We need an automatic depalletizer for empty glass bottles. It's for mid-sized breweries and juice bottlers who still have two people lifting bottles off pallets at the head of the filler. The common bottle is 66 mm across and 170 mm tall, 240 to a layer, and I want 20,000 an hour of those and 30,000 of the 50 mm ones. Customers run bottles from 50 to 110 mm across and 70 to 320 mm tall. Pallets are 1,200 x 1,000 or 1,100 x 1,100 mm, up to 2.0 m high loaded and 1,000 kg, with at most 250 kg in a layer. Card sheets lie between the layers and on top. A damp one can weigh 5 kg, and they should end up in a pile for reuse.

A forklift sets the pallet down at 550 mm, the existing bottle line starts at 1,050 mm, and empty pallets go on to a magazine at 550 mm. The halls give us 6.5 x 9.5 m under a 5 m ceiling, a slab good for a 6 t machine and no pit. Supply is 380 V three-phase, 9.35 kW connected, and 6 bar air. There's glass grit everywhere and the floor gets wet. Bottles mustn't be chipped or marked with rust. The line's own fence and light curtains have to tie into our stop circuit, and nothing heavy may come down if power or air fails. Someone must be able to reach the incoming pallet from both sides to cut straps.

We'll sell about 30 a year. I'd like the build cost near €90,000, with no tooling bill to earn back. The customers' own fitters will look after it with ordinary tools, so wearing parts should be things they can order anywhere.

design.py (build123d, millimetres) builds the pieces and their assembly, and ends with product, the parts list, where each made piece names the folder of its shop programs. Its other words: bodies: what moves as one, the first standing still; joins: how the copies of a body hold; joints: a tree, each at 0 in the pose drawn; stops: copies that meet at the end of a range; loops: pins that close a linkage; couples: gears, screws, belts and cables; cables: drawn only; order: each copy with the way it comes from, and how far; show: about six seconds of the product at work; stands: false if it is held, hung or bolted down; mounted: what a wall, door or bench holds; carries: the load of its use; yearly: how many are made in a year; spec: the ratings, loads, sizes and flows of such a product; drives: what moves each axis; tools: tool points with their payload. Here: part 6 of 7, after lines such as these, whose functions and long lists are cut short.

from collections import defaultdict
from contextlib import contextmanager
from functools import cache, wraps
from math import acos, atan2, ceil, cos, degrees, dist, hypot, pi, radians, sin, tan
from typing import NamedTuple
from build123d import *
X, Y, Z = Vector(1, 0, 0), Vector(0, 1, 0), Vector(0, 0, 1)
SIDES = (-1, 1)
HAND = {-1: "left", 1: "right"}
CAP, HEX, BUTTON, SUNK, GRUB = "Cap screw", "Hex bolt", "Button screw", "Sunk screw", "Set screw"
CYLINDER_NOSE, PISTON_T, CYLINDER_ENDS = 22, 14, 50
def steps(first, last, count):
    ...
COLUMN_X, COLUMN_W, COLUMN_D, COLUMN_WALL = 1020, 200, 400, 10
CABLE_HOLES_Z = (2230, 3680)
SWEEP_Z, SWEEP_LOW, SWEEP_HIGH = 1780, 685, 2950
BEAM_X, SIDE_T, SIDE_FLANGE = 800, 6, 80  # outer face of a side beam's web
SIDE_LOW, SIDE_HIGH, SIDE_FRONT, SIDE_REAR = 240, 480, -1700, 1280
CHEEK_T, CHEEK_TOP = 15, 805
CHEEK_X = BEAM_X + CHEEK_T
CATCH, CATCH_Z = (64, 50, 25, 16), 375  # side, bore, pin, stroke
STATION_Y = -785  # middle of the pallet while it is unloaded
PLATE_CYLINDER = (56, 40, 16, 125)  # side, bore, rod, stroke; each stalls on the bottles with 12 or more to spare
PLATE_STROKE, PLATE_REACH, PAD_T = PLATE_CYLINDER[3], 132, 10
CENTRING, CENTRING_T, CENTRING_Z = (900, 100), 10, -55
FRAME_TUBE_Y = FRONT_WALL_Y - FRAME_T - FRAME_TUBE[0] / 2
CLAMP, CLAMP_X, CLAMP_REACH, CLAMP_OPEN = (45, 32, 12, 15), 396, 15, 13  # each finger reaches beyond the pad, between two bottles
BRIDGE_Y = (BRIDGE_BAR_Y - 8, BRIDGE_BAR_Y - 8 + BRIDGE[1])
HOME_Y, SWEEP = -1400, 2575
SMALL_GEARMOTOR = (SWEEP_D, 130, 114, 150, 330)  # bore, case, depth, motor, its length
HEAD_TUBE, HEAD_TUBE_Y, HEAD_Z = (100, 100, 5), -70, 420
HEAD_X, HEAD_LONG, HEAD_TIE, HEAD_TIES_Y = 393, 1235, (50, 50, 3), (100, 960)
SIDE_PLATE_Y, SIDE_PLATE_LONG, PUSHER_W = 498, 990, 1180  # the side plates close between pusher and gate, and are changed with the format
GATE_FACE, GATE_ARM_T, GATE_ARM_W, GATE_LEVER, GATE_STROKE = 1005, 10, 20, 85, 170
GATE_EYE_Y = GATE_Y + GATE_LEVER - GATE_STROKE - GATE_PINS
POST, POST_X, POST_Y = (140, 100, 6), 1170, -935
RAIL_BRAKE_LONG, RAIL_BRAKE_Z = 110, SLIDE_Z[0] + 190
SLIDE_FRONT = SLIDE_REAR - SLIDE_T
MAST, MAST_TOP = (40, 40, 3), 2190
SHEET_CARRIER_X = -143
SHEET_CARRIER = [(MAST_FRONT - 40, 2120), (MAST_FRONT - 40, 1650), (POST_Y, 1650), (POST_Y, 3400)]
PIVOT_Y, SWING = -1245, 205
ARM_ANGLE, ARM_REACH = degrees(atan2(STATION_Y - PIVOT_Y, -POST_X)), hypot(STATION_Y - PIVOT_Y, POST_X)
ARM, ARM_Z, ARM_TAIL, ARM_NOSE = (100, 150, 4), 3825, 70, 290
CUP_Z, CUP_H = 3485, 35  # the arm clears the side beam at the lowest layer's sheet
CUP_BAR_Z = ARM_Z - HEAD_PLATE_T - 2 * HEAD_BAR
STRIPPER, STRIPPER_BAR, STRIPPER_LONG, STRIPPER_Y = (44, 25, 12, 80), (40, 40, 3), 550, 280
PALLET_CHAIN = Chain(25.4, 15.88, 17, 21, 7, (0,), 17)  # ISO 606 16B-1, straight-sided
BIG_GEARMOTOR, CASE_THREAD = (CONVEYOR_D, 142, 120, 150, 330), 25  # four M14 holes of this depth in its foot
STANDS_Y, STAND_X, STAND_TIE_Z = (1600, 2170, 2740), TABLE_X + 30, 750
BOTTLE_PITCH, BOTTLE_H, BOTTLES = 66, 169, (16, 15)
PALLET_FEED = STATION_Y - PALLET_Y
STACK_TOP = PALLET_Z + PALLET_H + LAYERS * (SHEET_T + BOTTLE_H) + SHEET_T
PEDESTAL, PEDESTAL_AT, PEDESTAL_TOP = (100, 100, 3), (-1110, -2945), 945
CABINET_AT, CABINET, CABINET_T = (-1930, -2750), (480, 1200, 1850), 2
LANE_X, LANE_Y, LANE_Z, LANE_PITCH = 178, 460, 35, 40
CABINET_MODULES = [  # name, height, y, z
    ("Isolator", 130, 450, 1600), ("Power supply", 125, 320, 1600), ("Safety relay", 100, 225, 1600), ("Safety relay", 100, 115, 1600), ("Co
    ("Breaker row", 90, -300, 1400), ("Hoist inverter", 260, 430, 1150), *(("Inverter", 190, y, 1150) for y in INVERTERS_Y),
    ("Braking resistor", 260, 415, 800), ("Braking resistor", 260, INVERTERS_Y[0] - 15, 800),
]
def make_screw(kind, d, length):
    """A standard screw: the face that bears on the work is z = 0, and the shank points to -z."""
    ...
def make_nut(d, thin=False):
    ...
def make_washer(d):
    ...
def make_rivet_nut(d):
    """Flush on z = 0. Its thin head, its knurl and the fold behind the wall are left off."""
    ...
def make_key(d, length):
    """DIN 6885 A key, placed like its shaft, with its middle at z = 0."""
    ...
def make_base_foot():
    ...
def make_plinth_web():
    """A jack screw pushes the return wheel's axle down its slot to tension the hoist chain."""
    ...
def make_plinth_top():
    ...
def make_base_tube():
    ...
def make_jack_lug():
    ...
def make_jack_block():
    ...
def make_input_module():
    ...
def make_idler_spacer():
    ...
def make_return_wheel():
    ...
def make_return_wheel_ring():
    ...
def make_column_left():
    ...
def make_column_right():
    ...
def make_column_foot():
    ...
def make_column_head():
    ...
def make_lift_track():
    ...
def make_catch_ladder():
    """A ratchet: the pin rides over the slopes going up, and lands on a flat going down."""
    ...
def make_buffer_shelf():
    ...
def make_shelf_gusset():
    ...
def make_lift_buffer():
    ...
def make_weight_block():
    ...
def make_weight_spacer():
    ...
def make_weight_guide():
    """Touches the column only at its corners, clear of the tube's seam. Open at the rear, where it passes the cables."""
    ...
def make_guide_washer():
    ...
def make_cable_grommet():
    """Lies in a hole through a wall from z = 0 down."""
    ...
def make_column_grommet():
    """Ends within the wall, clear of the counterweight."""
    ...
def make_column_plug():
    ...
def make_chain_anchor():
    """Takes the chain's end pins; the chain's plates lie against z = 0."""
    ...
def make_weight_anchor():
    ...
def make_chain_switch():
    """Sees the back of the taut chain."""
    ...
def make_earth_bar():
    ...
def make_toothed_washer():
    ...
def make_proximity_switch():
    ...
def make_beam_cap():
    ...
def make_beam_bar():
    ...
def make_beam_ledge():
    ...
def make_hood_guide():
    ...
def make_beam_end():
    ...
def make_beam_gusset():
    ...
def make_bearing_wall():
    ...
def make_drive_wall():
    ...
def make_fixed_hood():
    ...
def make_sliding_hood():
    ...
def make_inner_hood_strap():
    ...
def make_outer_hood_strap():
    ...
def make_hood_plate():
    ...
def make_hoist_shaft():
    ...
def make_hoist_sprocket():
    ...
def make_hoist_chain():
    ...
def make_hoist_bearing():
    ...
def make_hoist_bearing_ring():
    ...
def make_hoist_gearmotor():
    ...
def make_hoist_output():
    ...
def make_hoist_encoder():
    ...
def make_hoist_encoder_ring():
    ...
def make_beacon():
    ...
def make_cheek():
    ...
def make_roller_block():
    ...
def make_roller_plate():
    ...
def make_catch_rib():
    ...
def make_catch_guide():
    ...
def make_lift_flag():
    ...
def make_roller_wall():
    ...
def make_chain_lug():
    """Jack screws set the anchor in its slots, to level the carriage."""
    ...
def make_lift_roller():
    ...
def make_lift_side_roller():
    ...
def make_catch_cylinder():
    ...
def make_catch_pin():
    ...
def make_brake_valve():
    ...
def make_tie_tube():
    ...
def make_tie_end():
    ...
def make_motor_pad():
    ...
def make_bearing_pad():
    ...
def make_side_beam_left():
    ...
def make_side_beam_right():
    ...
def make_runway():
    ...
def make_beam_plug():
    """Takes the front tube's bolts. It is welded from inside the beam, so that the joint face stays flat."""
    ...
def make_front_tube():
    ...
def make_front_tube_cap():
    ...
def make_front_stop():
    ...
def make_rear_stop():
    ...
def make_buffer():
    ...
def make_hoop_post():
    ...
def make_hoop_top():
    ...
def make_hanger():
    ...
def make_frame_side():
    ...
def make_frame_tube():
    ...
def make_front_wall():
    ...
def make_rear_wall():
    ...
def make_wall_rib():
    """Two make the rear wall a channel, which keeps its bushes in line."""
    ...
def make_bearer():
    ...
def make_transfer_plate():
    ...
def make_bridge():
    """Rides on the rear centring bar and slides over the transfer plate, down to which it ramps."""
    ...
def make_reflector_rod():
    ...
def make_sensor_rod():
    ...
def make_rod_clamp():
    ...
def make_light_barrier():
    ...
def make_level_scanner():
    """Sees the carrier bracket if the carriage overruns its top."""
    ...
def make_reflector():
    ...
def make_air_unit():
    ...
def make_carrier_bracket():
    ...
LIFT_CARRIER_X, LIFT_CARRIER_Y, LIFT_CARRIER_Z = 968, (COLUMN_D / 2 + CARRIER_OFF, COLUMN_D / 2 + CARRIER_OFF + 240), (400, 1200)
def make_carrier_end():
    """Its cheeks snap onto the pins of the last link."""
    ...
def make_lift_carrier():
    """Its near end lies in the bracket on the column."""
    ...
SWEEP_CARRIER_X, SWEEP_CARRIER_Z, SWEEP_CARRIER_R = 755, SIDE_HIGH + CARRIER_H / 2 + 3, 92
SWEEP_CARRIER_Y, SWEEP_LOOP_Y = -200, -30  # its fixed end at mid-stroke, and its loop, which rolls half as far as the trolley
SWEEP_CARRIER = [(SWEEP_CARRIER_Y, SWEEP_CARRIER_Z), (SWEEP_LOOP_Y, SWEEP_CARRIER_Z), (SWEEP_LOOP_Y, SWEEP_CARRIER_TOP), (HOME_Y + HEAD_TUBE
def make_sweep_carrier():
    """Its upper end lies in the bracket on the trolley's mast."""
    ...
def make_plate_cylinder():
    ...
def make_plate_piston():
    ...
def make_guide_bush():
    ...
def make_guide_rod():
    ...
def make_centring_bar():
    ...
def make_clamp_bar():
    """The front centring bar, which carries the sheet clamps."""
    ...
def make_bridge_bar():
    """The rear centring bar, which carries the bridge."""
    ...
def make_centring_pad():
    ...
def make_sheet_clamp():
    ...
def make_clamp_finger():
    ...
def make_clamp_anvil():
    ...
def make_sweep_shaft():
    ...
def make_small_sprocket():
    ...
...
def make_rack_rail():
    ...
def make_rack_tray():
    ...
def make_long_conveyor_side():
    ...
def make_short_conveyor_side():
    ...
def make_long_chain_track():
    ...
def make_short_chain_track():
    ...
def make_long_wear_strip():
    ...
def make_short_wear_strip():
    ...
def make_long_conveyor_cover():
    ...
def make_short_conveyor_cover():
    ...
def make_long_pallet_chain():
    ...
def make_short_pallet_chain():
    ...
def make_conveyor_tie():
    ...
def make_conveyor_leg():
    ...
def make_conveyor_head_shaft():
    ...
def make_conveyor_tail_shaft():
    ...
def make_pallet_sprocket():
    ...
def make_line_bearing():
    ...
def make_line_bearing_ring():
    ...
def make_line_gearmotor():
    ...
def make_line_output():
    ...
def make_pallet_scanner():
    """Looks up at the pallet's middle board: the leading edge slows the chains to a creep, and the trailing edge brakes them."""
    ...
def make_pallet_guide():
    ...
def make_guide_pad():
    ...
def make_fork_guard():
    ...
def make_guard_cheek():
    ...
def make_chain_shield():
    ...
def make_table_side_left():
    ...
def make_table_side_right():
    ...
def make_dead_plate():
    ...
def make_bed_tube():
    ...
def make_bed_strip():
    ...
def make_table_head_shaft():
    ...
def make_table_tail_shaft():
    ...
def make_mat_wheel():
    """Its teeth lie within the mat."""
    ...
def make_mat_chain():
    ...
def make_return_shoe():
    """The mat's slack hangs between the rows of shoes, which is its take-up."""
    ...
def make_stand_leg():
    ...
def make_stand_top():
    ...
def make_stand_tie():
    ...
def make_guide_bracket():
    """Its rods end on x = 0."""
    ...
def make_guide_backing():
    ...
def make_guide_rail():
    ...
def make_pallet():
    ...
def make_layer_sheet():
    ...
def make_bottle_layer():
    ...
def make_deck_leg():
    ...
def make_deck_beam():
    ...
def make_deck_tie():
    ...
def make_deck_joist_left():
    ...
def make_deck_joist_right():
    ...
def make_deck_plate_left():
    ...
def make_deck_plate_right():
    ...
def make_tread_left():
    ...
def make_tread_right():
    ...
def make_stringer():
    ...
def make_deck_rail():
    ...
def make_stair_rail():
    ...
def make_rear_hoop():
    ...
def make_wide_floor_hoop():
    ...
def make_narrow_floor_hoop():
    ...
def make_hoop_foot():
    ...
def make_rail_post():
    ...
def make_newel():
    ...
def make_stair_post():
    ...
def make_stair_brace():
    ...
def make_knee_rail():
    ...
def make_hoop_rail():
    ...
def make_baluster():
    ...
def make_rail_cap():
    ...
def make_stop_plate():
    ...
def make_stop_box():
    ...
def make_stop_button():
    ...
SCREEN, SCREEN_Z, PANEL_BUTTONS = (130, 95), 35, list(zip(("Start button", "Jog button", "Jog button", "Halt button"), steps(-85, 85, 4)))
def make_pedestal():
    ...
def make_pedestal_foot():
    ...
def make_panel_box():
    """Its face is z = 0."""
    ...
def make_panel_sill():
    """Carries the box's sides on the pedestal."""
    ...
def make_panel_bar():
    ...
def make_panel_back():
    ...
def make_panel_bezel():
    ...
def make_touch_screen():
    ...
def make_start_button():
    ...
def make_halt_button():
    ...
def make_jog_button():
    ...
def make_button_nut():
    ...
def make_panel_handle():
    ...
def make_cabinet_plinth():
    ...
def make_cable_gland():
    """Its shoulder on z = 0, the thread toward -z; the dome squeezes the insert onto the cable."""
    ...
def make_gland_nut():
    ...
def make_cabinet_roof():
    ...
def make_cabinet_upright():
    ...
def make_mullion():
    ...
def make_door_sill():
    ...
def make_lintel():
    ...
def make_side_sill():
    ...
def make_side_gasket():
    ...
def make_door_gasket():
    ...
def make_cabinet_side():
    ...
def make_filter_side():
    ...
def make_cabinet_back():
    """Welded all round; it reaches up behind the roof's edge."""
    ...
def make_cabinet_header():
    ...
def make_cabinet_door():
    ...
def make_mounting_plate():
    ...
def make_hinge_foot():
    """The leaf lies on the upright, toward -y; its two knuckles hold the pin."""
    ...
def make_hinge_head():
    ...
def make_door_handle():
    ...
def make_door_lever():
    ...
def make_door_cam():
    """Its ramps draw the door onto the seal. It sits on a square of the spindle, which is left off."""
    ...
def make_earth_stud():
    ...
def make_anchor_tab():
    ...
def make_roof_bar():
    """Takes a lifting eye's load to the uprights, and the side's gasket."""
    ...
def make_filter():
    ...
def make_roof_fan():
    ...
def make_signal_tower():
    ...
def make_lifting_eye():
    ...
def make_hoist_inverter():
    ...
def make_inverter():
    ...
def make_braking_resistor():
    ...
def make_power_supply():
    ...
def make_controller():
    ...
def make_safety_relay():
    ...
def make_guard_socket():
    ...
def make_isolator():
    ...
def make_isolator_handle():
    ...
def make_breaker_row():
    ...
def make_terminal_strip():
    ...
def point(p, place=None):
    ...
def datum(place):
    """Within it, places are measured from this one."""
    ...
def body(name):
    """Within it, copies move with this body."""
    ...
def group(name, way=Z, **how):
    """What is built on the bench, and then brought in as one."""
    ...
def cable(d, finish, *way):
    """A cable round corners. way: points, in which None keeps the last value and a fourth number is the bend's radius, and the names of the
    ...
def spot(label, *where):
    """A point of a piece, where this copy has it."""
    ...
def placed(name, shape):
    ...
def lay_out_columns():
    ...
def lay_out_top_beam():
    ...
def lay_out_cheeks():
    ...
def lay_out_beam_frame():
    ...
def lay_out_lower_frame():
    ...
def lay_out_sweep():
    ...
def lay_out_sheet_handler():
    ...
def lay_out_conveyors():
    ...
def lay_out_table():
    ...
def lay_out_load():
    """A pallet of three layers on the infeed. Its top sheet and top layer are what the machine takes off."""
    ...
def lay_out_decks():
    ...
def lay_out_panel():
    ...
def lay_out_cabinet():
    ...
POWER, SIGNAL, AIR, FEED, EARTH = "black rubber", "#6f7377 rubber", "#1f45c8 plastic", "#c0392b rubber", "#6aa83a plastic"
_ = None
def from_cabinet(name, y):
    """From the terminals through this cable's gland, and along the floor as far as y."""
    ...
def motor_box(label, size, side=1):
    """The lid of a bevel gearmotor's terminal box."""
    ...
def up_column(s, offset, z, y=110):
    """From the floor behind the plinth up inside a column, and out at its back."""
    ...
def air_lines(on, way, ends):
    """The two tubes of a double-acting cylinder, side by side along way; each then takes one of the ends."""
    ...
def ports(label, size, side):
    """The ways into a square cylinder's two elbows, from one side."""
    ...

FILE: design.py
def lay_out_floor_cables():
    for number, (name, y, beside) in enumerate((("infeed", -2150, 0), ("station", -680, 0), ("outfeed", 740, 0), ("discharge", 770, 800), ("table", 800, 830)), 1):
        x, box_y, z = motor_box(f"Line gearmotor-{number}", BIG_GEARMOTOR)
        cable(11, POWER, *from_cabinet(name, y), (beside or x, _, _), (_, box_y, _), (_, _, z - 130), (x, _, z - 70), (_, _, z))
    x, y, z = spot("Hoist gearmotor-1", 165, -139, 280)
    cable(14, POWER, *from_cabinet("hoist", 470), *up_column(-1, -10, CABLE_HOLES_Z[1]), (_, _, 3870), (x, _, _), (_, y, _), (_, _, z))
    x, y, z = spot("Hoist encoder-1", 0, 58, 22)
    cable(8, SIGNAL, *from_cabinet("hoist encoder", 440), *up_column(-1, 10, CABLE_HOLES_Z[1]), (_, _, 3915), (x, _, _), (_, y, _), (_, _, z))
    x, y, z = motor_box("Post gearmotor-1", SMALL_GEARMOTOR, -1)
    cable(11, POWER, *from_cabinet("sheet lift", -1440), (x, _, _), (_, y - 140, _), (_, _, z + 70), (_, y, _), (_, _, z))
    x, y, z = spot("Post gearmotor-1", 400, 75, 83)
    cable(7, SIGNAL, *from_cabinet("sheet lift encoder", -1470), (x, _, _), (_, y, _), (_, _, z))
    x, y = PEDESTAL_AT
    cable(9, SIGNAL, *from_cabinet("panel", -2660), (x, _, _), (_, y + 160, 60), (_, y, _), (_, _, PEDESTAL_TOP), spot("Touch screen-1", 0, 10, 65), spot("Touch screen-1", 0, 10, 35))
    x, y, z = spot("Isolator-1", -65, -20, 45)
    gland = from_cabinet("supply", -3500)
    cable(18, POWER, (x, y, z), (_, _, 1400), (x - 190, _, _), (_, _, 320), (_, gland[0][1], _), (gland[0][0], _, _), *gland[1:2], (gland[0][0] + 200, _, _), *gland[3:])
    x, y, z = spot("Beacon-1", 0, -20, 23)
    cable(6, SIGNAL, *from_cabinet("beacon", 680), *up_column(1, 8, CABLE_HOLES_Z[1], 140), (x, _, _), (_, y, z - 150), (_, _, z))
    x, y, z = spot("Earth bar-1", 0, 0, 16)
    cable(6, EARTH, *from_cabinet("earth", 650), *up_column(1, -8, CABLE_HOLES_Z[1], 140), (x, _, _), (_, _, z), (_, y, _))


def lay_out_stop_loops():
    """Each box has both channels, and those on one cable lie in series."""
    ends = {name: [spot(PARTS[f"{name} stop"], s * 35, 20, 25) for s in SIDES] for name in ("hoop", "rack")}
    x, y, z = spot(PARTS["deck stop"], 0, 33, 25)
    cable(7, SIGNAL, *from_cabinet("deck stop", -3095), (x, _, _), (_, _, z), (_, y, _))
    (x, y, z), (rack_x, rack_y, rack_z) = ends["hoop"][0], ends["rack"][0]
    cable(7, SIGNAL, *from_cabinet("side stops", -2200), (682, _, _), (_, y + 130, _), (_, _, 600), (x, y + 80, 800), (_, y, z - 150), (_, _, z))
    cable(7, SIGNAL, (x - 10, y, z), (_, _, z - 150), (_, y + 80, 800), (694, y + 120, 600), (_, _, 9), (_, -2180, _), (rack_x, _, _), (_, rack_y - 60, _), (_, _, 100), (_, rack_y, rack_z - 100), (_, _, rack_z))
    (x, y, z), (other_x, _y, _z) = (spot(PARTS[f"table {HAND[s]} stop"], 0, -s * 33, 25) for s in SIDES)
    cable(7, SIGNAL, *from_cabinet("table stops", y - 12), (x, _, _), (_, _, z))
    cable(7, SIGNAL, (x, y + 12, z), (_, _, 9), (other_x, _, _), (_, _, z))


def plug(number):
    return spot(f"Proximity switch-{number}", 0, 0, 44)


def lay_out_switch_leads():
    """Each sensor on the frame has its own lead to a socket of the input module."""
    sockets = [spot("Input module-1", x, 0, 40) for x in steps(-99, 99, 12)]
    start = lambda k: [sockets[k], (_, 400 - 6 * k, _), (_, _, 22)]
    cable(8, SIGNAL, *from_cabinet("inputs", 500), (sockets[0][0], _, _), (_, _, sockets[0][2]), (_, sockets[0][1], _))
    for k, number in ((1, 2), (2, 1)):
        x, y, z = plug(number)
        cable(5, SIGNAL, sockets[k], (_, 340 + 12 * k, _), (_, _, 380), (x - 25 * k, _, _), (_, y + 45, z - 100), (x, _, z), (_, y, _))
    for k, number in zip(range(3, 7), (1, 2, 4, 3)):
        x, y, z = spot(f"Pallet scanner-{number}", 0, -18, 8)
        past_stand = [(-560, 1400, _)] if y > STANDS_Y[0] - 100 else []
        cable(5, SIGNAL, *start(k), (_, 400 - 6 * k + (60 if y > 0 else -60), 9), *past_stand, (_, y, _), (x, _, _), (_, _, z))
    x, y, z = spot(PARTS["table optic right"], 40, 0, -25)
    cable(5, SIGNAL, *start(7), (_, 860, 9), (785, _, _), (_, y - 40, _), (_, _, z - 15), (x, _, _), (_, y, _), (_, _, z))
    x, y, z = spot("Level scanner-1", 40, 0, -25)
    cable(5, SIGNAL, *start(8), (_, 420, _), (x + 30, _, _), (_, _, 380), (_, y - 25, 500), (_, _, z - 100), (x, y, z - 50), (_, _, z))
    for k, number in ((9, 5), (10, 6)):
        x, y, z = plug(number)
        cable(5, SIGNAL, *start(k), (_, 300 + 10 * k, _), (1440 + 6 * k, _, _), (_, y + 10 * k - 30, _), (x + 30, _, 250), (_, _, z), (_, y, _), (x, _, _))

def lay_out_cabinet_wires():
    x, y = CABINET_AT[0] + LANE_X, CABINET_AT[1]
    feet = {name: z - high / 2 for name, high, _across, z in CABINET_MODULES}
    cable(14, POWER, (x, y + 420, feet["Isolator"]), (_, _, 1490), (_, y - 130, _), (_, _, 1445))
    cable(8, POWER, (x, y - 85, feet["Breaker row"]), (_, _, 1330), (_, y + 300, _), (_, _, feet["Power supply"]))
    for k, (name, high, across, z) in enumerate(module for module in CABINET_MODULES if "nverter" in module[0]):
        cable(8, POWER, (x - 12, y - 120 - 45 * k, feet["Breaker row"]), (_, _, 1315 - 3 * k), (_, y + across + 22, _), (_, _, z + high / 2))
        cable(10, POWER, (x, y + across + 24, z - high / 2), (_, _, 425))
        if k < 2:
            cable(8, POWER, (x + 8, y + across - 32, z - high / 2), (_, _, 930))  # to its braking resistor
    for name, across in (("Power supply", 338), ("Safety relay", 225), ("Safety relay", 115), ("Controller", 5)):  # between the inverters
        cable(10, SIGNAL, (x - 25, y + across, feet[name]), (_, y + across, feet[name] - 150), (_, _, 520), (x, _, 470), (_, _, 425))
    for label, where, across, top in (("Signal tower-1", (0, 0, 0), -200, 1655), ("Roof fan-1", (50, 50, 0), 300, 1662)):
        cable(6, SIGNAL, spot(label, *where), (_, _, 1760), (x - 20, y + across, _), (_, _, top))
    cable(10, SIGNAL, spot("Guard socket-1", 0, 0, 0), (_, y + 450, _), (x - 23, _, _))
    terminals = spot("Earth bar-2", 0, 0, 20)
    cable(6, EARTH, terminals, (x - 25, _, _), (_, y + 440, 300), (x - 10, _, 350), (_, _, 375))
    for name in ("door right", "door left"):
        stud_x, stud_y, stud_z = spot(PARTS[f"{name} stud"], 0, 0, 15)
        cable(4, EARTH, terminals, (stud_x + 90, _, _), (_, stud_y, _), (_, _, stud_z - 150), name, (stud_x + 20, _, stud_z), (stud_x, _, _))
    for name in ("body stud", "side stud left", "side stud right"):
        cable(4, EARTH, terminals, (x - 118, _, _), spot(PARTS[name], 0, 0, 55), spot(PARTS[name], 0, 0, 15))
    for _name, across in PANEL_BUTTONS:
        button = PARTS[f"button {across:.0f}"]
        cable(4, SIGNAL, spot(button, 0, 0, -30), spot(button, 0, 0, -65), spot("Touch screen-1", across * 0.7, 0, 63), spot("Touch screen-1", across * 0.7, 0, 35))


def to_carriage(offset, rise=0):
    """Out of the right column, and over the energy chain."""
    (near, far), (low, top) = LIFT_CARRIER_Y, (z + SWEEP_Z for z in LIFT_CARRIER_Z)
    column = up_column(1, 0 if rise else offset, CABLE_HOLES_Z[0] + rise, 110 - rise)[:-1]
    return [*column, (_, near, _), (LIFT_CARRIER_X + offset, _, low + 60), "lift", (_, _, top, 119), (_, far, _, 119), (_, _, low - 170)]


def lay_out_catch_lines():
    """The stop circuit on the carriage: dump valve, catch valve, chain switches, and the catches' reed switches."""
    over, box = SWEEP_Z + CHEEK_TOP + 25, PARTS["tie box"]
    x, y, z = spot(box, 40, -38, 30)
    cable(7, SIGNAL, *from_cabinet("carriage stop circuit", 560), *to_carriage(24, 13), (_, 630, _), (850, _, _), (_, _, over), (_, 260, _), (x, _, _), (_, y, _), (_, _, z))
    air_x, air_y, air_z = spot("Air unit-1", -25, 30, 20)
    x, y, z = spot(box, 55, -38, 30)
    cable(5, SIGNAL, "lift", (x, y, z), (_, _, over + 12), (_, 250, _), (air_x, _, _), (_, air_y, _), (_, _, air_z))
    cable(5, SIGNAL, "lift", spot(box, -80, -22, 14), spot(PARTS["catch valve"], 30, -10, 14))
    air_x, air_y, air_z = spot("Air unit-1", -35, 0, 45)
    x, y, z = spot(PARTS["catch valve"], 20, -15, 14)
    cable(6, AIR, "lift", (air_x - 15, air_y, air_z), (_, air_y - 50, _), (_, _, over - 10), (_, 235, _), (x, _, _), (_, y, _), (_, _, z))
    for s in SIDES:
        cylinder, down = PARTS[f"fall catch {HAND[s]}"][0], lambda y: [(_, y, _), (s * (CHEEK_X + 12), _, _), (_, _, SWEEP_Z + CATCH_Z + 110)]
        x, y, z = spot(cylinder, 0, 44, -10)
        cable(6, AIR, "lift", spot(PARTS["catch valve"], -10 + s * 8, -15, 14), (_, _, over), *down(-112), (x, y, z + 40), (_, _, z))
        x, y, z = spot(cylinder, -s * 20, 32, -35)
        cable(4, SIGNAL, "lift", spot(box, s * 20, -38, 45), (_, _, over + 22), *down(-122), (x, y, z + 40), (_, _, z))
        x, y, z = spot(PARTS[f"chain switch {HAND[s]}"], 0, -10, 5)
        cable(4, SIGNAL, "lift", spot(box, s * 10, -38, 15), (_, _, over + 30), (_, y - 45, _), (x, _, _), (_, _, z + 70), (_, y, z + 30), (_, _, z))


def lay_out_carriage_cables():
    beam_top, over, under = SWEEP_Z + SIDE_HIGH, SWEEP_Z + CHEEK_TOP + 70, SWEEP_Z + 165
    x, y, z = motor_box("Sweep gearmotor-1", SMALL_GEARMOTOR, -1)
    across = [(_, 610, _), (835, _, _), (_, _, over), (_, 280, _), (-745, _, _), (_, -420, _), (-815, _, beam_top + 60), (_, y, _), (x, _, _), (_, _, z)]
    cable(11, POWER, *from_cabinet("sweep", 620), *to_carriage(-14), *across)
    x, y, z = spot(PARTS["frame box"], 80, 0, 30)
    cable(9, SIGNAL, *from_cabinet("carriage bus", 590), *to_carriage(0)[:-1], (_, _, under), (775, _, _), (_, y + 110, _), (x + 100, _, z), (_, y - 15, _), (x, _, _))

    def to_trolley(offset):
        """From under the right beam up its outside, and through the energy chain."""
        rise = [(_, SWEEP_CARRIER_Y - 150 - offset, _), (BEAM_X + 30, _, _), (_, _, beam_top + 45), (SWEEP_CARRIER_X + offset, _, _)]
        return [*rise, (_, SWEEP_CARRIER_Y - 10, SWEEP_Z + SWEEP_CARRIER_Z), *((_, y, SWEEP_Z + z, SWEEP_CARRIER_R) for y, z in SWEEP_CARRIER[1:-1]), "sweep"]

    from_box = [(x, y + 15, z), (x + 70, _, _), (_, y + 130, _), (760, _, under)]
    x, y, z = spot(PARTS["trolley box"], 0, -38, 30)
    cable(9, SIGNAL, "lift", *from_box, *to_trolley(0), (_, y - 90, _), (_, _, beam_top + 80), (x, _, _), (_, y - 45, z), (_, y, _))
    air_x, air_y, air_z = spot("Air unit-1", -35, 0, 45)
    under_beam = lambda offset: [(air_x + offset, air_y, air_z), (_, air_y - 35, _), (_, _, SWEEP_Z + 190 + offset), (745, _, _)]
    cable(8, AIR, "lift", *under_beam(15), *to_trolley(12), (_, y - 100, _), (_, _, beam_top + 130), (-400, _, _), (_, y - 50, z), (_, y + 3, _))
    cable(10, AIR, "lift", *under_beam(0), (_, FRAME_TUBE_Y + 150, _), (-200, _, _), (_, FRAME_TUBE_Y + 35, SWEEP_Z + 140))
    to_box = lambda k: [(_, spot(PARTS["frame box"], 0, -80 - 6 * k, 0)[1], box_z), (box_x + 14 * k, _, _), (_, box_y, _)]
    box_x, box_y, box_z = spot(PARTS["frame box"], -50, -38, 35)
    cable(5, SIGNAL, "lift", spot("Light barrier-1", 40, 0, 25), (_, _, box_z), *to_box(0))
    for k, number in enumerate((3, 4), 1):
        cable(5, SIGNAL, "lift", plug(number), (_, _, beam_top + 65 + 10 * k), (_, -1685, _), (-650 - 10 * k, _, _), (_, _, box_z + 60), *to_box(k))
    cable(6, SIGNAL, "lift", spot("Sweep encoder-1", 0, -60, 16), (_, _, box_z + 45), (780, _, _), *to_box(3))
    for part, on in (("frame", "lift"), ("trolley", "sweep")):
        cable(8, SIGNAL, on, spot(PARTS[f"{part} valves"], 145, 20, 30), spot(PARTS[f"{part} box"], -80, 20, 30))
    x, y, z = spot("Air unit-1", 35, 0, 45)
    cable(12, FEED, (COLUMN_X + 14, 900, 9), *to_carriage(14)[1:], (x, LIFT_CARRIER_Y[1] - 5, _), (_, _, z), (_, y, _))


def lay_out_air_lines():
    """From the valve islands to both ends of every cylinder."""
    front, rear, level = FRAME_TUBE_Y - 35, FRAME_TUBE_Y + 26, SWEEP_Z + 130
    port_z = SWEEP_Z + CENTRING_Z + PLATE_CYLINDER[0] / 2 + 7
    air_lines("lift", [(-355, front - 9, level), (_, front - 45, _), (_, _, port_z - 9), (-130, _, _)], ports("Plate cylinder-1", PLATE_CYLINDER, 1))
    air_lines("lift", [(-370, rear, level), (_, rear + 95, _), (-735, _, level + 50), (_, 60, _), (_, _, port_z - 10), (-130, _, _)], ports("Plate cylinder-2", PLATE_CYLINDER, -1))
    for s, number in zip(SIDES, (3, 4)):
        way = [(-250 + s * 60, rear, level), (_, rear + 70, _), (s * (BEAM_X + 75), _, _), (_, STATION_Y - 110, _), (_, _, port_z + 40)]
        air_lines("lift", way, ports(f"Plate cylinder-{number}", PLATE_CYLINDER, s))
    for s, number in zip(SIDES, (1, 2)):
        way = [(-135 + s * 12, rear, level), (_, rear + 55, _), (s * (CLAMP_X + 55), _, level - 20), (_, _, SWEEP_Z + 20)]
        air_lines("lift", way, [["front bar", *end] for end in ports(f"Sheet clamp-{number}", CLAMP, -s)])

    rear, top = HOME_Y + HEAD_TUBE_Y + 26, SWEEP_Z + HEAD_Z + HEAD_TUBE[1] / 2
    for s, number in zip(SIDES, (5, 6)):
        way = [(-500 + s * 35, rear, top + 25), (_, HOME_Y + 60, _), (s * (HEAD_X - 85), _, top + 70), (_, HOME_Y + SIDE_PLATE_Y - 110, _), (_, _, top + 10)]
        air_lines("sweep", way, ports(f"Plate cylinder-{number}", PLATE_CYLINDER, -s))
    ends = [["gate cylinder", *(spot("Gate cylinder-1", reach, -30, z) for reach in (-55, -7))] for z in (52, 28 + GATE_STROKE + CYLINDER_ENDS)]
    air_lines("sweep", [(-600, rear, top + 25), (_, HOME_Y + 100, _), (-480, _, top + 60), (_, HOME_Y + GATE_EYE_Y - 60, _)], ends)


def lay_out_sheet_cables():
    (fixed_y, _fixed_z), (_y, low), _corner, (y, top) = SHEET_CARRIER

    def up_mast(offset, above):
        """Round the post's foot, up behind the mast, and through the energy chain."""
        rise = [(1420 + offset, _, _), (_, -430 + offset, _), (POST_X + SHEET_CARRIER_X + offset, _, _), (_, _, MAST_TOP + 90), (_, fixed_y, _)]
        return [*rise, (_, _, low, 184), (_, y, _, 184), "sheet lift", (_, _, top + above)]

    to_slide = lambda name, offset, above=300: [*from_cabinet(name, -1360 - 2 * offset), *up_mast(offset, above)]
    for d, finish, name, offset, where in ((11, POWER, "swing", -20, (0, 107, 347)), (7, SIGNAL, "swing encoder", -8, (0, 75, 500))):
        x, end_y, z = spot("Swing gearmotor-1", *where)
        cable(d, finish, *to_slide(name, offset), (_, SLIDE_FRONT - 45, _), (_, _, 3290 + offset), (POST_X + 175, _, _), (_, _, z), (_, end_y, _), (x, _, _))
    valve = PARTS["rail brake valve"]
    x, valve_y, z = spot(valve, -20, -15, 14)
    cable(6, SIGNAL, *to_slide("rail brakes", 22), (_, SLIDE_FRONT - 60, _), (_, _, 3315), (x, _, _), (_, valve_y, _), (_, _, z))
    on_arm = lambda r, side, z: point((r, side, z), Pos(POST_X, PIVOT_Y, 0) * Rot(0, 0, ARM_ANGLE))
    arm_top = ARM_Z + ARM[1]
    over_pivot = [(_, -1010, _), (_, _, arm_top + 85), (POST_X, PIVOT_Y, _), "swing", on_arm(120, 0, arm_top + 20)]
    cable(9, SIGNAL, *to_slide("arm bus", 3), *over_pivot, on_arm(780, 0, arm_top + 30))
    to_regulator = [on_arm(700, 25, arm_top + 100), on_arm(960, 25, arm_top + 95), on_arm(1135, 20, arm_top + 30)]
    cable(8, AIR, (COLUMN_X + 14, 800, 9), (1540, _, _), (_, -417, _), *up_mast(13, 300)[2:], *over_pivot, *to_regulator)
    x, valve_y, z = spot(valve, 20, -15, 14)
    cable(6, AIR, "sheet lift", (POST_X + SHEET_CARRIER_X + 13, y - 55, top + 300), (_, SLIDE_FRONT - 75, _), (_, _, 3305), (x, _, _), (_, valve_y, _), (_, _, z))
    for s, number in zip(SIDES, (1, 2)):
        x, port_y, z = spot(f"Rail brake-{number}", 0, -31, RAIL_BRAKE_LONG / 2 + 10)
        cable(6, AIR, "sheet lift", spot(valve, s * 4, 15, 14), (_, _, RAIL_BRAKE_Z + 95), (_, port_y, _), (x, _, _), (_, _, z))
    cable(8, AIR, "swing", on_arm(1245, 20, arm_top + 50), on_arm(1300, 20, arm_top + 50))
    for s, number in zip(SIDES, (1, 2)):
        for d, finish, along, across in ((8, AIR, 1400 - s * 40, 0), (5, SIGNAL, 1400 - s * 55, 25)):
            x, end_y, z = spot(f"Ejector-{number}", across, 0, 50)
            cable(d, finish, "swing", on_arm(along, 40, arm_top + 40), on_arm(along, 240, arm_top + 40), (x, end_y + 120, ARM_Z + 30), (_, _, z), (_, end_y, _))
    cable(6, SIGNAL, "swing", on_arm(940, -25, arm_top + 30), on_arm(1050, -55, arm_top + 20), on_arm(1265, -55, arm_top + 20), on_arm(1300, -25, arm_top + 30))
    way = [on_arm(1480, -40, arm_top + 40), on_arm(1505, -150, arm_top + 40), (_, _, CUP_BAR_Z - 25), (-85, STATION_Y + STRIPPER_Y - 50, _)]
    air_lines("swing", way, ports("Stripper cylinder-1", STRIPPER, -1))
    for number in range(1, 9):
        x, y, z = spot(f"Cup stem-{number}", 20, 0, 32)
        to_x, to_y, to_z = spot(f"Ejector-{1 if x < 0 else 2}", 48 - 8 * number, 12, 50)
        cable(6, AIR, "swing", (x, y, z), (x + 30, _, _), (_, y + 45 * (1 if y < STATION_Y else -1), _), (to_x, _, to_z), (_, to_y, _))


def lay_out_cables():
    lay_out_floor_cables()
    lay_out_stop_loops()
    lay_out_switch_leads()
    lay_out_cabinet_wires()
    lay_out_catch_lines()
    lay_out_carriage_cables()
    lay_out_air_lines()
    lay_out_sheet_cables()


PARTS = {}  # copies that a later stage builds on
lay_out_columns()
lay_out_conveyors()
with datum(Pos(0, 0, SWEEP_Z)), body("lift"):
    lay_out_cheeks()
    lay_out_beam_frame()
    lay_out_lower_frame()
    lay_out_sweep()
lay_out_top_beam()
lay_out_sheet_handler()
lay_out_table()
lay_out_decks()
lay_out_panel()
with datum(Pos(*CABINET_AT, 0)), group("cabinet", -X):
    lay_out_cabinet()
lay_out_load()
lay_out_cables()

if __name__ == "__main__":
    assembly = Compound(children=[
        *placed("Base foot", make_base_foot()),  # Base foot
        *placed("Plinth web", make_plinth_web()),  # Plinth web
        *placed("Jack lug", make_jack_lug()),  # Jack lug
        *placed("Plinth top", make_plinth_top()),  # Plinth top
        *placed("Base tube", make_base_tube()),  # Base tube
        *placed("Input module", make_input_module()),  # Input module
        *placed("Return wheel ring", make_return_wheel_ring()),  # Return wheel ring
        *placed("Return wheel", make_return_wheel()),  # Return wheel
        *placed("Idler spacer", make_idler_spacer()),  # Idler spacer
        *placed("Column left", make_column_left()),  # Column left
        *placed("Column foot", make_column_foot()),  # Column foot
        *placed("Column head", make_column_head()),  # Column head
        *placed("Buffer shelf", make_buffer_shelf()),  # Buffer shelf
        *placed("Shelf gusset", make_shelf_gusset()),  # Shelf gusset
        *placed("Catch ladder", make_catch_ladder()),  # Catch ladder
        *placed("Lift track", make_lift_track()),  # Lift track
        *placed("Column grommet", make_column_grommet()),  # Column grommet
        *placed("Column plug", make_column_plug()),  # Column plug
        *placed("Lift buffer", make_lift_buffer()),  # Lift buffer
        *placed("Weight block", make_weight_block()),  # Weight block
        *placed("Weight spacer", make_weight_spacer()),  # Weight spacer
        *placed("Weight guide", make_weight_guide()),  # Weight guide
        *placed("Guide washer", make_guide_washer()),  # Guide washer
        *placed("Weight anchor", make_weight_anchor()),  # Weight anchor
        *placed("Column right", make_column_right()),  # Column right
        *placed("Earth bar", make_earth_bar()),  # Earth bar
        *placed("Toothed washer", make_toothed_washer()),  # Toothed washer
        *placed("Carrier end", make_carrier_end()),  # Carrier end
        *placed("Rod clamp", make_rod_clamp()),  # Rod clamp
        *placed("Sensor rod", make_sensor_rod()),  # Sensor rod
        *placed("Level scanner", make_level_scanner()),  # Level scanner
        *placed("Proximity switch", make_proximity_switch()),  # Proximity switch
        *placed("Conveyor tie", make_conveyor_tie()),  # Conveyor tie
        *placed("Long conveyor side", make_long_conveyor_side()),  # Long conveyor side
        *placed("Conveyor leg", make_conveyor_leg()),  # Conveyor leg
        *placed("Foot pad", make_foot_pad()),  # Foot pad
        *placed("Long chain track", make_long_chain_track()),  # Long chain track
        *placed("Long wear strip", make_long_wear_strip()),  # Long wear strip
        *placed("Pallet scanner", make_pallet_scanner()),  # Pallet scanner
        *placed("Pallet sprocket", make_pallet_sprocket()),  # Pallet sprocket
        *placed("Conveyor tail shaft", make_conveyor_tail_shaft()),  # Conveyor tail shaft
        *placed("Line bearing", make_line_bearing()),  # Line bearing
        *placed("Line bearing ring", make_line_bearing_ring()),  # Line bearing ring
        *placed("Conveyor head shaft", make_conveyor_head_shaft()),  # Conveyor head shaft
        *placed("Line gearmotor", make_line_gearmotor()),  # Line gearmotor
        *placed("Line output", make_line_output()),  # Line output
        *placed("Long pallet chain", make_long_pallet_chain()),  # Long pallet chain
        *placed("Long conveyor cover", make_long_conveyor_cover()),  # Long conveyor cover
        *placed("Guide pad", make_guide_pad()),  # Guide pad
        *placed("Pallet guide", make_pallet_guide()),  # Pallet guide
        *placed("Short conveyor side", make_short_conveyor_side()),  # Short conveyor side
        *placed("Short chain track", make_short_chain_track()),  # Short chain track
        *placed("Short wear strip", make_short_wear_strip()),  # Short wear strip
        *placed("Short pallet chain", make_short_pallet_chain()),  # Short pallet chain
        *placed("Short conveyor cover", make_short_conveyor_cover()),  # Short conveyor cover
        *placed("Fork guard", make_fork_guard()),  # Fork guard
        *placed("Guard cheek", make_guard_cheek()),  # Guard cheek
        *placed("Chain shield", make_chain_shield()),  # Chain shield
        *placed("Cheek", make_cheek()),  # Cheek
        *placed("Roller block", make_roller_block()),  # Roller block
        *placed("Roller plate", make_roller_plate()),  # Roller plate
        *placed("Roller wall", make_roller_wall()),  # Roller wall
        *placed("Chain lug", make_chain_lug()),  # Chain lug
        *placed("Lift flag", make_lift_flag()),  # Lift flag
        *placed("Catch rib", make_catch_rib()),  # Catch rib
        *placed("Catch guide", make_catch_guide()),  # Catch guide
        *placed("Lift side roller", make_lift_side_roller()),  # Lift side roller
        *placed("Lift roller", make_lift_roller()),  # Lift roller
        *placed("Chain anchor", make_chain_anchor()),  # Chain anchor
        *placed("Chain switch", make_chain_switch()),  # Chain switch
        *placed("Catch cylinder", make_catch_cylinder()),  # Catch cylinder
        *placed("Catch pin", make_catch_pin()),  # Catch pin
        *placed("Tie end", make_tie_end()),  # Tie end
        *placed("Tie tube", make_tie_tube()),  # Tie tube
        *placed("Brake valve", make_brake_valve()),  # Brake valve
        *placed("Junction box", make_junction_box()),  # Junction box
        *placed("Front tube", make_front_tube()),  # Front tube
        *placed("Front tube cap", make_front_tube_cap()),  # Front tube cap
        *placed("Side beam left", make_side_beam_left()),  # Side beam left
        *placed("Motor pad", make_motor_pad()),  # Motor pad
        *placed("Beam plug", make_beam_plug()),  # Beam plug
        *placed("Front stop", make_front_stop()),  # Front stop
        *placed("Runway", make_runway()),  # Runway
        *placed("Buffer", make_buffer()),  # Buffer
        *placed("Side beam right", make_side_beam_right()),  # Side beam right
        *placed("Bearing pad", make_bearing_pad()),  # Bearing pad
        *placed("Air unit", make_air_unit()),  # Air unit
        *placed("Carrier bracket", make_carrier_bracket()),  # Carrier bracket
        *placed("Lift carrier", make_lift_carrier()),  # Lift carrier
        *placed("Frame side", make_frame_side()),  # Frame side
        *placed("Frame tube", make_frame_tube()),  # Frame tube
        *placed("Front wall", make_front_wall()),  # Front wall
        *placed("Rear wall", make_rear_wall()),  # Rear wall
        *placed("Wall rib", make_wall_rib()),  # Wall rib
        *placed("Bearer", make_bearer()),  # Bearer
        *placed("Plate cylinder", make_plate_cylinder()),  # Plate cylinder
        *placed("Plate piston", make_plate_piston()),  # Plate piston
        *placed("Guide bush", make_guide_bush()),  # Guide bush
        *placed("Guide rod", make_guide_rod()),  # Guide rod
        *placed("Clamp bar", make_clamp_bar()),  # Clamp bar
        *placed("Clamp anvil", make_clamp_anvil()),  # Clamp anvil
        *placed("Sheet clamp", make_sheet_clamp()),  # Sheet clamp
        *placed("Clamp finger", make_clamp_finger()),  # Clamp finger
        *placed("Centring pad", make_centring_pad()),  # Centring pad
        *placed("Bridge bar", make_bridge_bar()),  # Bridge bar
        *placed("Centring bar", make_centring_bar()),  # Centring bar
        *placed("Valve island", make_valve_island()),  # Valve island
        *placed("Hanger", make_hanger()),  # Hanger
        *placed("Transfer plate", make_transfer_plate()),  # Transfer plate
        *placed("Bridge", make_bridge()),  # Bridge
        *placed("Light barrier", make_light_barrier()),  # Light barrier
        *placed("Reflector rod", make_reflector_rod()),  # Reflector rod
        *placed("Reflector", make_reflector()),  # Reflector
        *placed("Small sprocket", make_small_sprocket()),  # Small sprocket
        *placed("Sweep shaft", make_sweep_shaft()),  # Sweep shaft
        *placed("Sweep gearmotor", make_sweep_gearmotor()),  # Sweep gearmotor
        *placed("Sweep output", make_sweep_output()),  # Sweep output
        *placed("Sweep bearing", make_sweep_bearing()),  # Sweep bearing
        *placed("Sweep bearing ring", make_sweep_bearing_ring()),  # Sweep bearing ring
        *placed("Sweep encoder", make_sweep_encoder()),  # Sweep encoder
        *placed("Sweep encoder ring", make_sweep_encoder_ring()),  # Sweep encoder ring
        *placed("Head tube", make_head_tube()),  # Head tube
        *placed("Trolley side", make_trolley_side()),  # Trolley side
        *placed("Head side", make_head_side()),  # Head side
        *placed("Head tie", make_head_tie()),  # Head tie
        *placed("Carrier mast", make_carrier_mast()),  # Carrier mast
        *placed("Trolley flag", make_trolley_flag()),  # Trolley flag
        *placed("Trolley wing", make_trolley_wing()),  # Trolley wing
        *placed("Gate lug", make_gate_lug()),  # Gate lug
        *placed("Chain fork", make_chain_fork()),  # Chain fork
        *placed("Trolley roller", make_trolley_roller()),  # Trolley roller
        *placed("Trolley side roller", make_trolley_side_roller()),  # Trolley side roller
        *placed("Pusher", make_pusher()),  # Pusher
        *placed("End pad", make_end_pad()),  # End pad
        *placed("Gate plate", make_gate_plate()),  # Gate plate
        *placed("Gate lever", make_gate_lever()),  # Gate lever
        *placed("Gate arm", make_gate_arm()),  # Gate arm
        *placed("Gate pivot", make_gate_pivot()),  # Gate pivot
        *placed("Gate cylinder", make_gate_cylinder()),  # Gate cylinder
        *placed("Gate piston", make_gate_piston()),  # Gate piston
        *placed("Eye pin", make_eye_pin()),  # Eye pin
        *placed("Side plate", make_side_plate()),  # Side plate
        *placed("Blade pad", make_blade_pad()),  # Blade pad
        *placed("Sweep carrier", make_sweep_carrier()),  # Sweep carrier
        *placed("Idler plate", make_idler_plate()),  # Idler plate
        *placed("Sweep idler ring", make_sweep_idler_ring()),  # Sweep idler ring
        *placed("Sweep idler", make_sweep_idler()),  # Sweep idler
        *placed("Jack block", make_jack_block()),  # Jack block
        *placed("Sweep chain", make_sweep_chain()),  # Sweep chain
        *placed("Hoop top", make_hoop_top()),  # Hoop top
        *placed("Hoop post", make_hoop_post()),  # Hoop post
        *placed("Rear stop", make_rear_stop()),  # Rear stop
        *placed("Beam cap", make_beam_cap()),  # Beam cap
        *placed("Beam bar", make_beam_bar()),  # Beam bar
        *placed("Beam ledge", make_beam_ledge()),  # Beam ledge
        *placed("Hood guide", make_hood_guide()),  # Hood guide
        *placed("Drive wall", make_drive_wall()),  # Drive wall
        *placed("Bearing wall", make_bearing_wall()),  # Bearing wall
        *placed("Beam end", make_beam_end()),  # Beam end
        *placed("Beam gusset", make_beam_gusset()),  # Beam gusset
        *placed("Beacon", make_beacon()),  # Beacon
        *placed("Hoist shaft", make_hoist_shaft()),  # Hoist shaft
        *placed("Hoist gearmotor", make_hoist_gearmotor()),  # Hoist gearmotor
        *placed("Hoist output", make_hoist_output()),  # Hoist output
        *placed("Hoist encoder", make_hoist_encoder()),  # Hoist encoder
        *placed("Hoist encoder ring", make_hoist_encoder_ring()),  # Hoist encoder ring
        *placed("Hoist bearing", make_hoist_bearing()),  # Hoist bearing
        *placed("Hoist bearing ring", make_hoist_bearing_ring()),  # Hoist bearing ring
        *placed("Hoist sprocket", make_hoist_sprocket()),  # Hoist sprocket
        *placed("Hoist chain", make_hoist_chain()),  # Hoist chain
        *placed("Fixed hood", make_fixed_hood()),  # Fixed hood
        *placed("Inner hood strap", make_inner_hood_strap()),  # Inner hood strap
        *placed("Hood plate", make_hood_plate()),  # Hood plate
        *placed("Sliding hood", make_sliding_hood()),  # Sliding hood
        *placed("Outer hood strap", make_outer_hood_strap()),  # Outer hood strap
        *placed("Post foot", make_post_foot()),  # Post foot
        *placed("Post", make_post()),  # Post
        *placed("Post cap", make_post_cap()),  # Post cap
        *placed("Post gusset", make_post_gusset()),  # Post gusset
        *placed("Carrier post", make_carrier_post()),  # Carrier post
        *placed("Post lug", make_post_lug()),  # Post lug
        *placed("Rail seat", make_rail_seat()),  # Rail seat
        *placed("Profile rail", make_profile_rail()),  # Profile rail
        *placed("Runner block", make_runner_block()),  # Runner block
        *placed("Rail brake", make_rail_brake()),  # Rail brake
        *placed("Slide plate", make_slide_plate()),  # Slide plate
        *placed("Drive shelf", make_drive_shelf()),  # Drive shelf
        *placed("Ring shelf", make_ring_shelf()),  # Ring shelf
        *placed("Slide web", make_slide_web()),  # Slide web
        *placed("Runner seat", make_runner_seat()),  # Runner seat
        *placed("Slide arm", make_slide_arm()),  # Slide arm
        *placed("Slide flag", make_slide_flag()),  # Slide flag
        *placed("Post drive shaft", make_post_drive_shaft()),  # Post drive shaft
        *placed("Post bearing", make_post_bearing()),  # Post bearing
        *placed("Post bearing ring", make_post_bearing_ring()),  # Post bearing ring
        *placed("Post top shaft", make_post_top_shaft()),  # Post top shaft
        *placed("Post gearmotor", make_post_gearmotor()),  # Post gearmotor
        *placed("Post output", make_post_output()),  # Post output
        *placed("Post chain", make_post_chain()),  # Post chain
        *placed("Chain keeper", make_chain_keeper()),  # Chain keeper
        *placed("Chain guard", make_chain_guard()),  # Chain guard
        *placed("Carrier trough", make_carrier_trough()),  # Carrier trough
        *placed("Sheet carrier", make_sheet_carrier()),  # Sheet carrier
        *placed("Carrier angle", make_carrier_angle()),  # Carrier angle
        *placed("Swing ring", make_swing_ring()),  # Swing ring
        *placed("Swing ring inner", make_swing_ring_inner()),  # Swing ring inner
        *placed("Swing gearmotor", make_swing_gearmotor()),  # Swing gearmotor
        *placed("Swing output", make_swing_output()),  # Swing output
        *placed("Swing hub", make_swing_hub()),  # Swing hub
        *placed("Arm root", make_arm_root()),  # Arm root
        *placed("Arm", make_arm()),  # Arm
        *placed("Arm haunch", make_arm_haunch()),  # Arm haunch
        *placed("Head regulator", make_head_regulator()),  # Head regulator
        *placed("Head valves", make_head_valves()),  # Head valves
        *placed("Head plate", make_head_plate()),  # Head plate
        *placed("Cross bar", make_cross_bar()),  # Cross bar
        *placed("Inner cup bar", make_inner_cup_bar()),  # Inner cup bar
        *placed("Cup stem", make_cup_stem()),  # Cup stem
        *placed("Suction cup", make_suction_cup()),  # Suction cup
        *placed("Outer cup bar", make_outer_cup_bar()),  # Outer cup bar
        *placed("Ejector panel", make_ejector_panel()),  # Ejector panel
        *placed("Ejector", make_ejector()),  # Ejector
        *placed("Stripper plate", make_stripper_plate()),  # Stripper plate
        *placed("Stripper cylinder", make_stripper_cylinder()),  # Stripper cylinder
        *placed("Stripper piston", make_stripper_piston()),  # Stripper piston
        *placed("Stripper bar", make_stripper_bar()),  # Stripper bar
        *placed("Stripper foot", make_stripper_foot()),  # Stripper foot
        *placed("Rack tray", make_rack_tray()),  # Rack tray
        *placed("Rack leg", make_rack_leg()),  # Rack leg
        *placed("Rack rail", make_rack_rail()),  # Rack rail
        *placed("Stop box", make_stop_box()),  # Stop box
        *placed("Stop button", make_stop_button()),  # Stop button
        *placed("Stand top", make_stand_top()),  # Stand top
        *placed("Stand leg", make_stand_leg()),  # Stand leg
        *placed("Stand tie", make_stand_tie()),  # Stand tie
        *placed("Return shoe", make_return_shoe()),  # Return shoe
        *placed("Bed tube", make_bed_tube()),  # Bed tube
        *placed("Dead plate", make_dead_plate()),  # Dead plate
        *placed("Table side left", make_table_side_left()),  # Table side left
        *placed("Table side right", make_table_side_right()),  # Table side right
        *placed("Bed strip", make_bed_strip()),  # Bed strip
        *placed("Guide bracket", make_guide_bracket()),  # Guide bracket
        *placed("Guide backing", make_guide_backing()),  # Guide backing
        *placed("Guide rail", make_guide_rail()),  # Guide rail

        *placed("Mat wheel", make_mat_wheel()),  # Mat wheel
        *placed("Table tail shaft", make_table_tail_shaft()),  # Table tail shaft
        *placed("Table head shaft", make_table_head_shaft()),  # Table head shaft
        *placed("Mat chain", make_mat_chain()),  # Mat chain
        *placed("Deck plate left", make_deck_plate_left()),  # Deck plate left
        *placed("Deck beam", make_deck_beam()),  # Deck beam
        *placed("Deck joist left", make_deck_joist_left()),  # Deck joist left
        *placed("Deck leg", make_deck_leg()),  # Deck leg
        *placed("Deck tie", make_deck_tie()),  # Deck tie
        *placed("Stringer", make_stringer()),  # Stringer
        *placed("Tread left", make_tread_left()),  # Tread left
        *placed("Knee rail", make_knee_rail()),  # Knee rail
        *placed("Rail post", make_rail_post()),  # Rail post
        *placed("Baluster", make_baluster()),  # Baluster
        *placed("Deck rail", make_deck_rail()),  # Deck rail
        *placed("Rail cap", make_rail_cap()),  # Rail cap
        *placed("Stair brace", make_stair_brace()),  # Stair brace
        *placed("Stair post", make_stair_post()),  # Stair post
        *placed("Stair rail", make_stair_rail()),  # Stair rail
        *placed("Newel", make_newel()),  # Newel
        *placed("Rear hoop", make_rear_hoop()),  # Rear hoop
        *placed("Hoop rail", make_hoop_rail()),  # Hoop rail
        *placed("Stop plate", make_stop_plate()),  # Stop plate
        *placed("Deck plate right", make_deck_plate_right()),  # Deck plate right
        *placed("Deck joist right", make_deck_joist_right()),  # Deck joist right
        *placed("Tread right", make_tread_right()),  # Tread right
        *placed("Wide floor hoop", make_wide_floor_hoop()),  # Wide floor hoop
        *placed("Hoop foot", make_hoop_foot()),  # Hoop foot
        *placed("Narrow floor hoop", make_narrow_floor_hoop()),  # Narrow floor hoop
        *placed("Pedestal foot", make_pedestal_foot()),  # Pedestal foot
        *placed("Pedestal", make_pedestal()),  # Pedestal
        *placed("Cable grommet", make_cable_grommet()),  # Cable grommet
        *placed("Panel box", make_panel_box()),  # Panel box
        *placed("Panel sill", make_panel_sill()),  # Panel sill
        *placed("Touch screen", make_touch_screen()),  # Touch screen
        *placed("Panel bezel", make_panel_bezel()),  # Panel bezel
        *placed("Start button", make_start_button()),  # Start button
        *placed("Button nut", make_button_nut()),  # Button nut
        *placed("Jog button", make_jog_button()),  # Jog button
        *placed("Halt button", make_halt_button()),  # Halt button
        *placed("Panel handle", make_panel_handle()),  # Panel handle
        *placed("Panel bar", make_panel_bar()),  # Panel bar
        *placed("Panel back", make_panel_back()),  # Panel back
        *placed("Cabinet plinth", make_cabinet_plinth()),  # Cabinet plinth
        *placed("Cabinet upright", make_cabinet_upright()),  # Cabinet upright
        *placed("Mullion", make_mullion()),  # Mullion
        *placed("Side sill", make_side_sill()),  # Side sill
        *placed("Roof bar", make_roof_bar()),  # Roof bar
        *placed("Door sill", make_door_sill()),  # Door sill
        *placed("Lintel", make_lintel()),  # Lintel
        *placed("Cabinet back", make_cabinet_back()),  # Cabinet back
        *placed("Cabinet roof", make_cabinet_roof()),  # Cabinet roof
        *placed("Anchor tab", make_anchor_tab()),  # Anchor tab
        *placed("Earth stud", make_earth_stud()),  # Earth stud
        *placed("Cable gland", make_cable_gland()),  # Cable gland
        *placed("Gland nut", make_gland_nut()),  # Gland nut
        *placed("Mounting plate", make_mounting_plate()),  # Mounting plate
        *placed("Isolator", make_isolator()),  # Isolator
        *placed("Power supply", make_power_supply()),  # Power supply
        *placed("Safety relay", make_safety_relay()),  # Safety relay
        *placed("Controller", make_controller()),  # Controller
        *placed("Breaker row", make_breaker_row()),  # Breaker row
        *placed("Hoist inverter", make_hoist_inverter()),  # Hoist inverter
        *placed("Inverter", make_inverter()),  # Inverter
        *placed("Braking resistor", make_braking_resistor()),  # Braking resistor
        *placed("Terminal strip", make_terminal_strip()),  # Terminal strip
        *placed("Roof fan", make_roof_fan()),  # Roof fan
        *placed("Signal tower", make_signal_tower()),  # Signal tower
        *placed("Lifting eye", make_lifting_eye()),  # Lifting eye
        *placed("Cabinet header", make_cabinet_header()),  # Cabinet header
        *placed("Cabinet door", make_cabinet_door()),  # Cabinet door
        *placed("Door gasket", make_door_gasket()),  # Door gasket
        *placed("Door handle", make_door_handle()),  # Door handle
        *placed("Door lever", make_door_lever()),  # Door lever
        *placed("Hinge foot", make_hinge_foot()),  # Hinge foot
        *placed("Hinge head", make_hinge_head()),  # Hinge head
        *placed("Door cam", make_door_cam()),  # Door cam
        *placed("Filter side", make_filter_side()),  # Filter side
        *placed("Side gasket", make_side_gasket()),  # Side gasket
        *placed("Cabinet side", make_cabinet_side()),  # Cabinet side
        *placed("Filter", make_filter()),  # Filter
        *placed("Isolator handle", make_isolator_handle()),  # Isolator handle
        *placed("Guard socket", make_guard_socket()),  # Guard socket
        *placed("Pallet", make_pallet()),  # Pallet
        *placed("Layer sheet", make_layer_sheet()),  # Layer sheet
        *placed("Bottle layer", make_bottle_layer()),  # Bottle layer
        *placed("Button screw M4x12", make_screw(BUTTON, 4, 12)),  # Button screw M4x12
        *placed("Button screw M6x20", make_screw(BUTTON, 6, 20)),  # Button screw M6x20
        *placed("Cap screw M4x12", make_screw(CAP, 4, 12)),  # Cap screw M4x12
        *placed("Cap screw M5x25", make_screw(CAP, 5, 25)),  # Cap screw M5x25
        *placed("Cap screw M6x12", make_screw(CAP, 6, 12)),  # Cap screw M6x12
        *placed("Cap screw M6x16", make_screw(CAP, 6, 16)),  # Cap screw M6x16
        *placed("Cap screw M6x20", make_screw(CAP, 6, 20)),  # Cap screw M6x20
        *placed("Cap screw M6x25", make_screw(CAP, 6, 25)),  # Cap screw M6x25
        *placed("Cap screw M6x30", make_screw(CAP, 6, 30)),  # Cap screw M6x30
        *placed("Cap screw M8x25", make_screw(CAP, 8, 25)),  # Cap screw M8x25
        *placed("Cap screw M8x45", make_screw(CAP, 8, 45)),  # Cap screw M8x45
        *placed("Cap screw M8x130", make_screw(CAP, 8, 130)),  # Cap screw M8x130
        *placed("Cap screw M10x25", make_screw(CAP, 10, 25)),  # Cap screw M10x25
        *placed("Cap screw M10x30", make_screw(CAP, 10, 30)),  # Cap screw M10x30
        *placed("Cap screw M12x30", make_screw(CAP, 12, 30)),  # Cap screw M12x30
        *placed("Cap screw M12x40", make_screw(CAP, 12, 40)),  # Cap screw M12x40
        *placed("Cap screw M14x40", make_screw(CAP, 14, 40)),  # Cap screw M14x40
        *placed("Cap screw M16x40", make_screw(CAP, 16, 40)),  # Cap screw M16x40
        *placed("Hex bolt M6x8", make_screw(HEX, 6, 8)),  # Hex bolt M6x8
        *placed("Hex bolt M6x16", make_screw(HEX, 6, 16)),  # Hex bolt M6x16
        *placed("Hex bolt M6x60", make_screw(HEX, 6, 60)),  # Hex bolt M6x60
        *placed("Hex bolt M8x20", make_screw(HEX, 8, 20)),  # Hex bolt M8x20
        *placed("Hex bolt M8x30", make_screw(HEX, 8, 30)),  # Hex bolt M8x30
        *placed("Hex bolt M8x110", make_screw(HEX, 8, 110)),  # Hex bolt M8x110
        *placed("Hex bolt M10x20", make_screw(HEX, 10, 20)),  # Hex bolt M10x20
        *placed("Hex bolt M10x60", make_screw(HEX, 10, 60)),  # Hex bolt M10x60
        *placed("Hex bolt M10x100", make_screw(HEX, 10, 100)),  # Hex bolt M10x100
        *placed("Hex bolt M12x20", make_screw(HEX, 12, 20)),  # Hex bolt M12x20
        *placed("Hex bolt M14x20", make_screw(HEX, 14, 20)),  # Hex bolt M14x20
        *placed("Hex bolt M14x35", make_screw(HEX, 14, 35)),  # Hex bolt M14x35
        *placed("Hex bolt M16x40", make_screw(HEX, 16, 40)),  # Hex bolt M16x40
        *placed("Hex bolt M20x240", make_screw(HEX, 20, 240)),  # Hex bolt M20x240
        *placed("Key 8x25", make_key(30, 25)),  # Key 8x25
        *placed("Key 8x70", make_key(30, 70)),  # Key 8x70
        *placed("Key 12x36", make_key(40, 36)),  # Key 12x36
        *placed("Key 12x80", make_key(40, 80)),  # Key 12x80
        *placed("Key 18x70", make_key(60, 70)),  # Key 18x70
        *placed("Key 18x110", make_key(60, 110)),  # Key 18x110
        *placed("Nut M6", make_nut(6)),  # Nut M6
        *placed("Nut M10", make_nut(10)),  # Nut M10
        *placed("Nut M14", make_nut(14)),  # Nut M14
        *placed("Nut M20", make_nut(20)),  # Nut M20
        *placed("Rivet nut M4", make_rivet_nut(4)),  # Rivet nut M4
        *placed("Rivet nut M6", make_rivet_nut(6)),  # Rivet nut M6
        *placed("Rivet nut M8", make_rivet_nut(8)),  # Rivet nut M8
        *placed("Rivet nut M10", make_rivet_nut(10)),  # Rivet nut M10
        *placed("Set screw M6x10", make_screw(GRUB, 6, 10)),  # Set screw M6x10
        *placed("Set screw M8x10", make_screw(GRUB, 8, 10)),  # Set screw M8x10
        *placed("Set screw M8x35", make_screw(GRUB, 8, 35)),  # Set screw M8x35
        *placed("Sunk screw M4x16", make_screw(SUNK, 4, 16)),  # Sunk screw M4x16
        *placed("Sunk screw M4x20", make_screw(SUNK, 4, 20)),  # Sunk screw M4x20
        *placed("Sunk screw M4x25", make_screw(SUNK, 4, 25)),  # Sunk screw M4x25
        *placed("Sunk screw M5x16", make_screw(SUNK, 5, 16)),  # Sunk screw M5x16
        *placed("Sunk screw M5x30", make_screw(SUNK, 5, 30)),  # Sunk screw M5x30
        *placed("Sunk screw M6x16", make_screw(SUNK, 6, 16)),  # Sunk screw M6x16
        *placed("Sunk screw M6x20", make_screw(SUNK, 6, 20)),  # Sunk screw M6x20
        *placed("Sunk screw M6x35", make_screw(SUNK, 6, 35)),  # Sunk screw M6x35
        *placed("Sunk screw M8x25", make_screw(SUNK, 8, 25)),  # Sunk screw M8x25
        *placed("Sunk screw M10x50", make_screw(SUNK, 10, 50)),  # Sunk screw M10x50
        *placed("Thin nut M10", make_nut(10, thin=True)),  # Thin nut M10
        *placed("Thin nut M12", make_nut(12, thin=True)),  # Thin nut M12
        *placed("Thin nut M16", make_nut(16, thin=True)),  # Thin nut M16
        *placed("Thin nut M20", make_nut(20, thin=True)),  # Thin nut M20
        *placed("Thin nut M24", make_nut(24, thin=True)),  # Thin nut M24
        *placed("Washer M8", make_washer(8)),  # Washer M8
        *placed("Washer M10", make_washer(10)),  # Washer M10
        *placed("Washer M12", make_washer(12)),  # Washer M12
        *placed("Washer M14", make_washer(14)),  # Washer M14
        *placed("Washer M20", make_washer(20)),  # Washer M20
    ])

PICK, STRIP = CUP_Z - STACK_TOP, 12
HALF_LAYER = [BOTTLE_PITCH * count / 2 for count in BOTTLES]
TOUCH = STATION_Y - HALF_LAYER[1] - HOME_Y  # the pusher reaches the layer
FEED_TURN = PALLET_FEED * PALLET_CHAIN.turn
ON_PLATE = BRIDGE_Y[1] + 3 - HOME_Y  # the layer has left the bridge; the gate is still before the table
BAR_FACE = PLATE_REACH + CENTRING_T + PAD_T
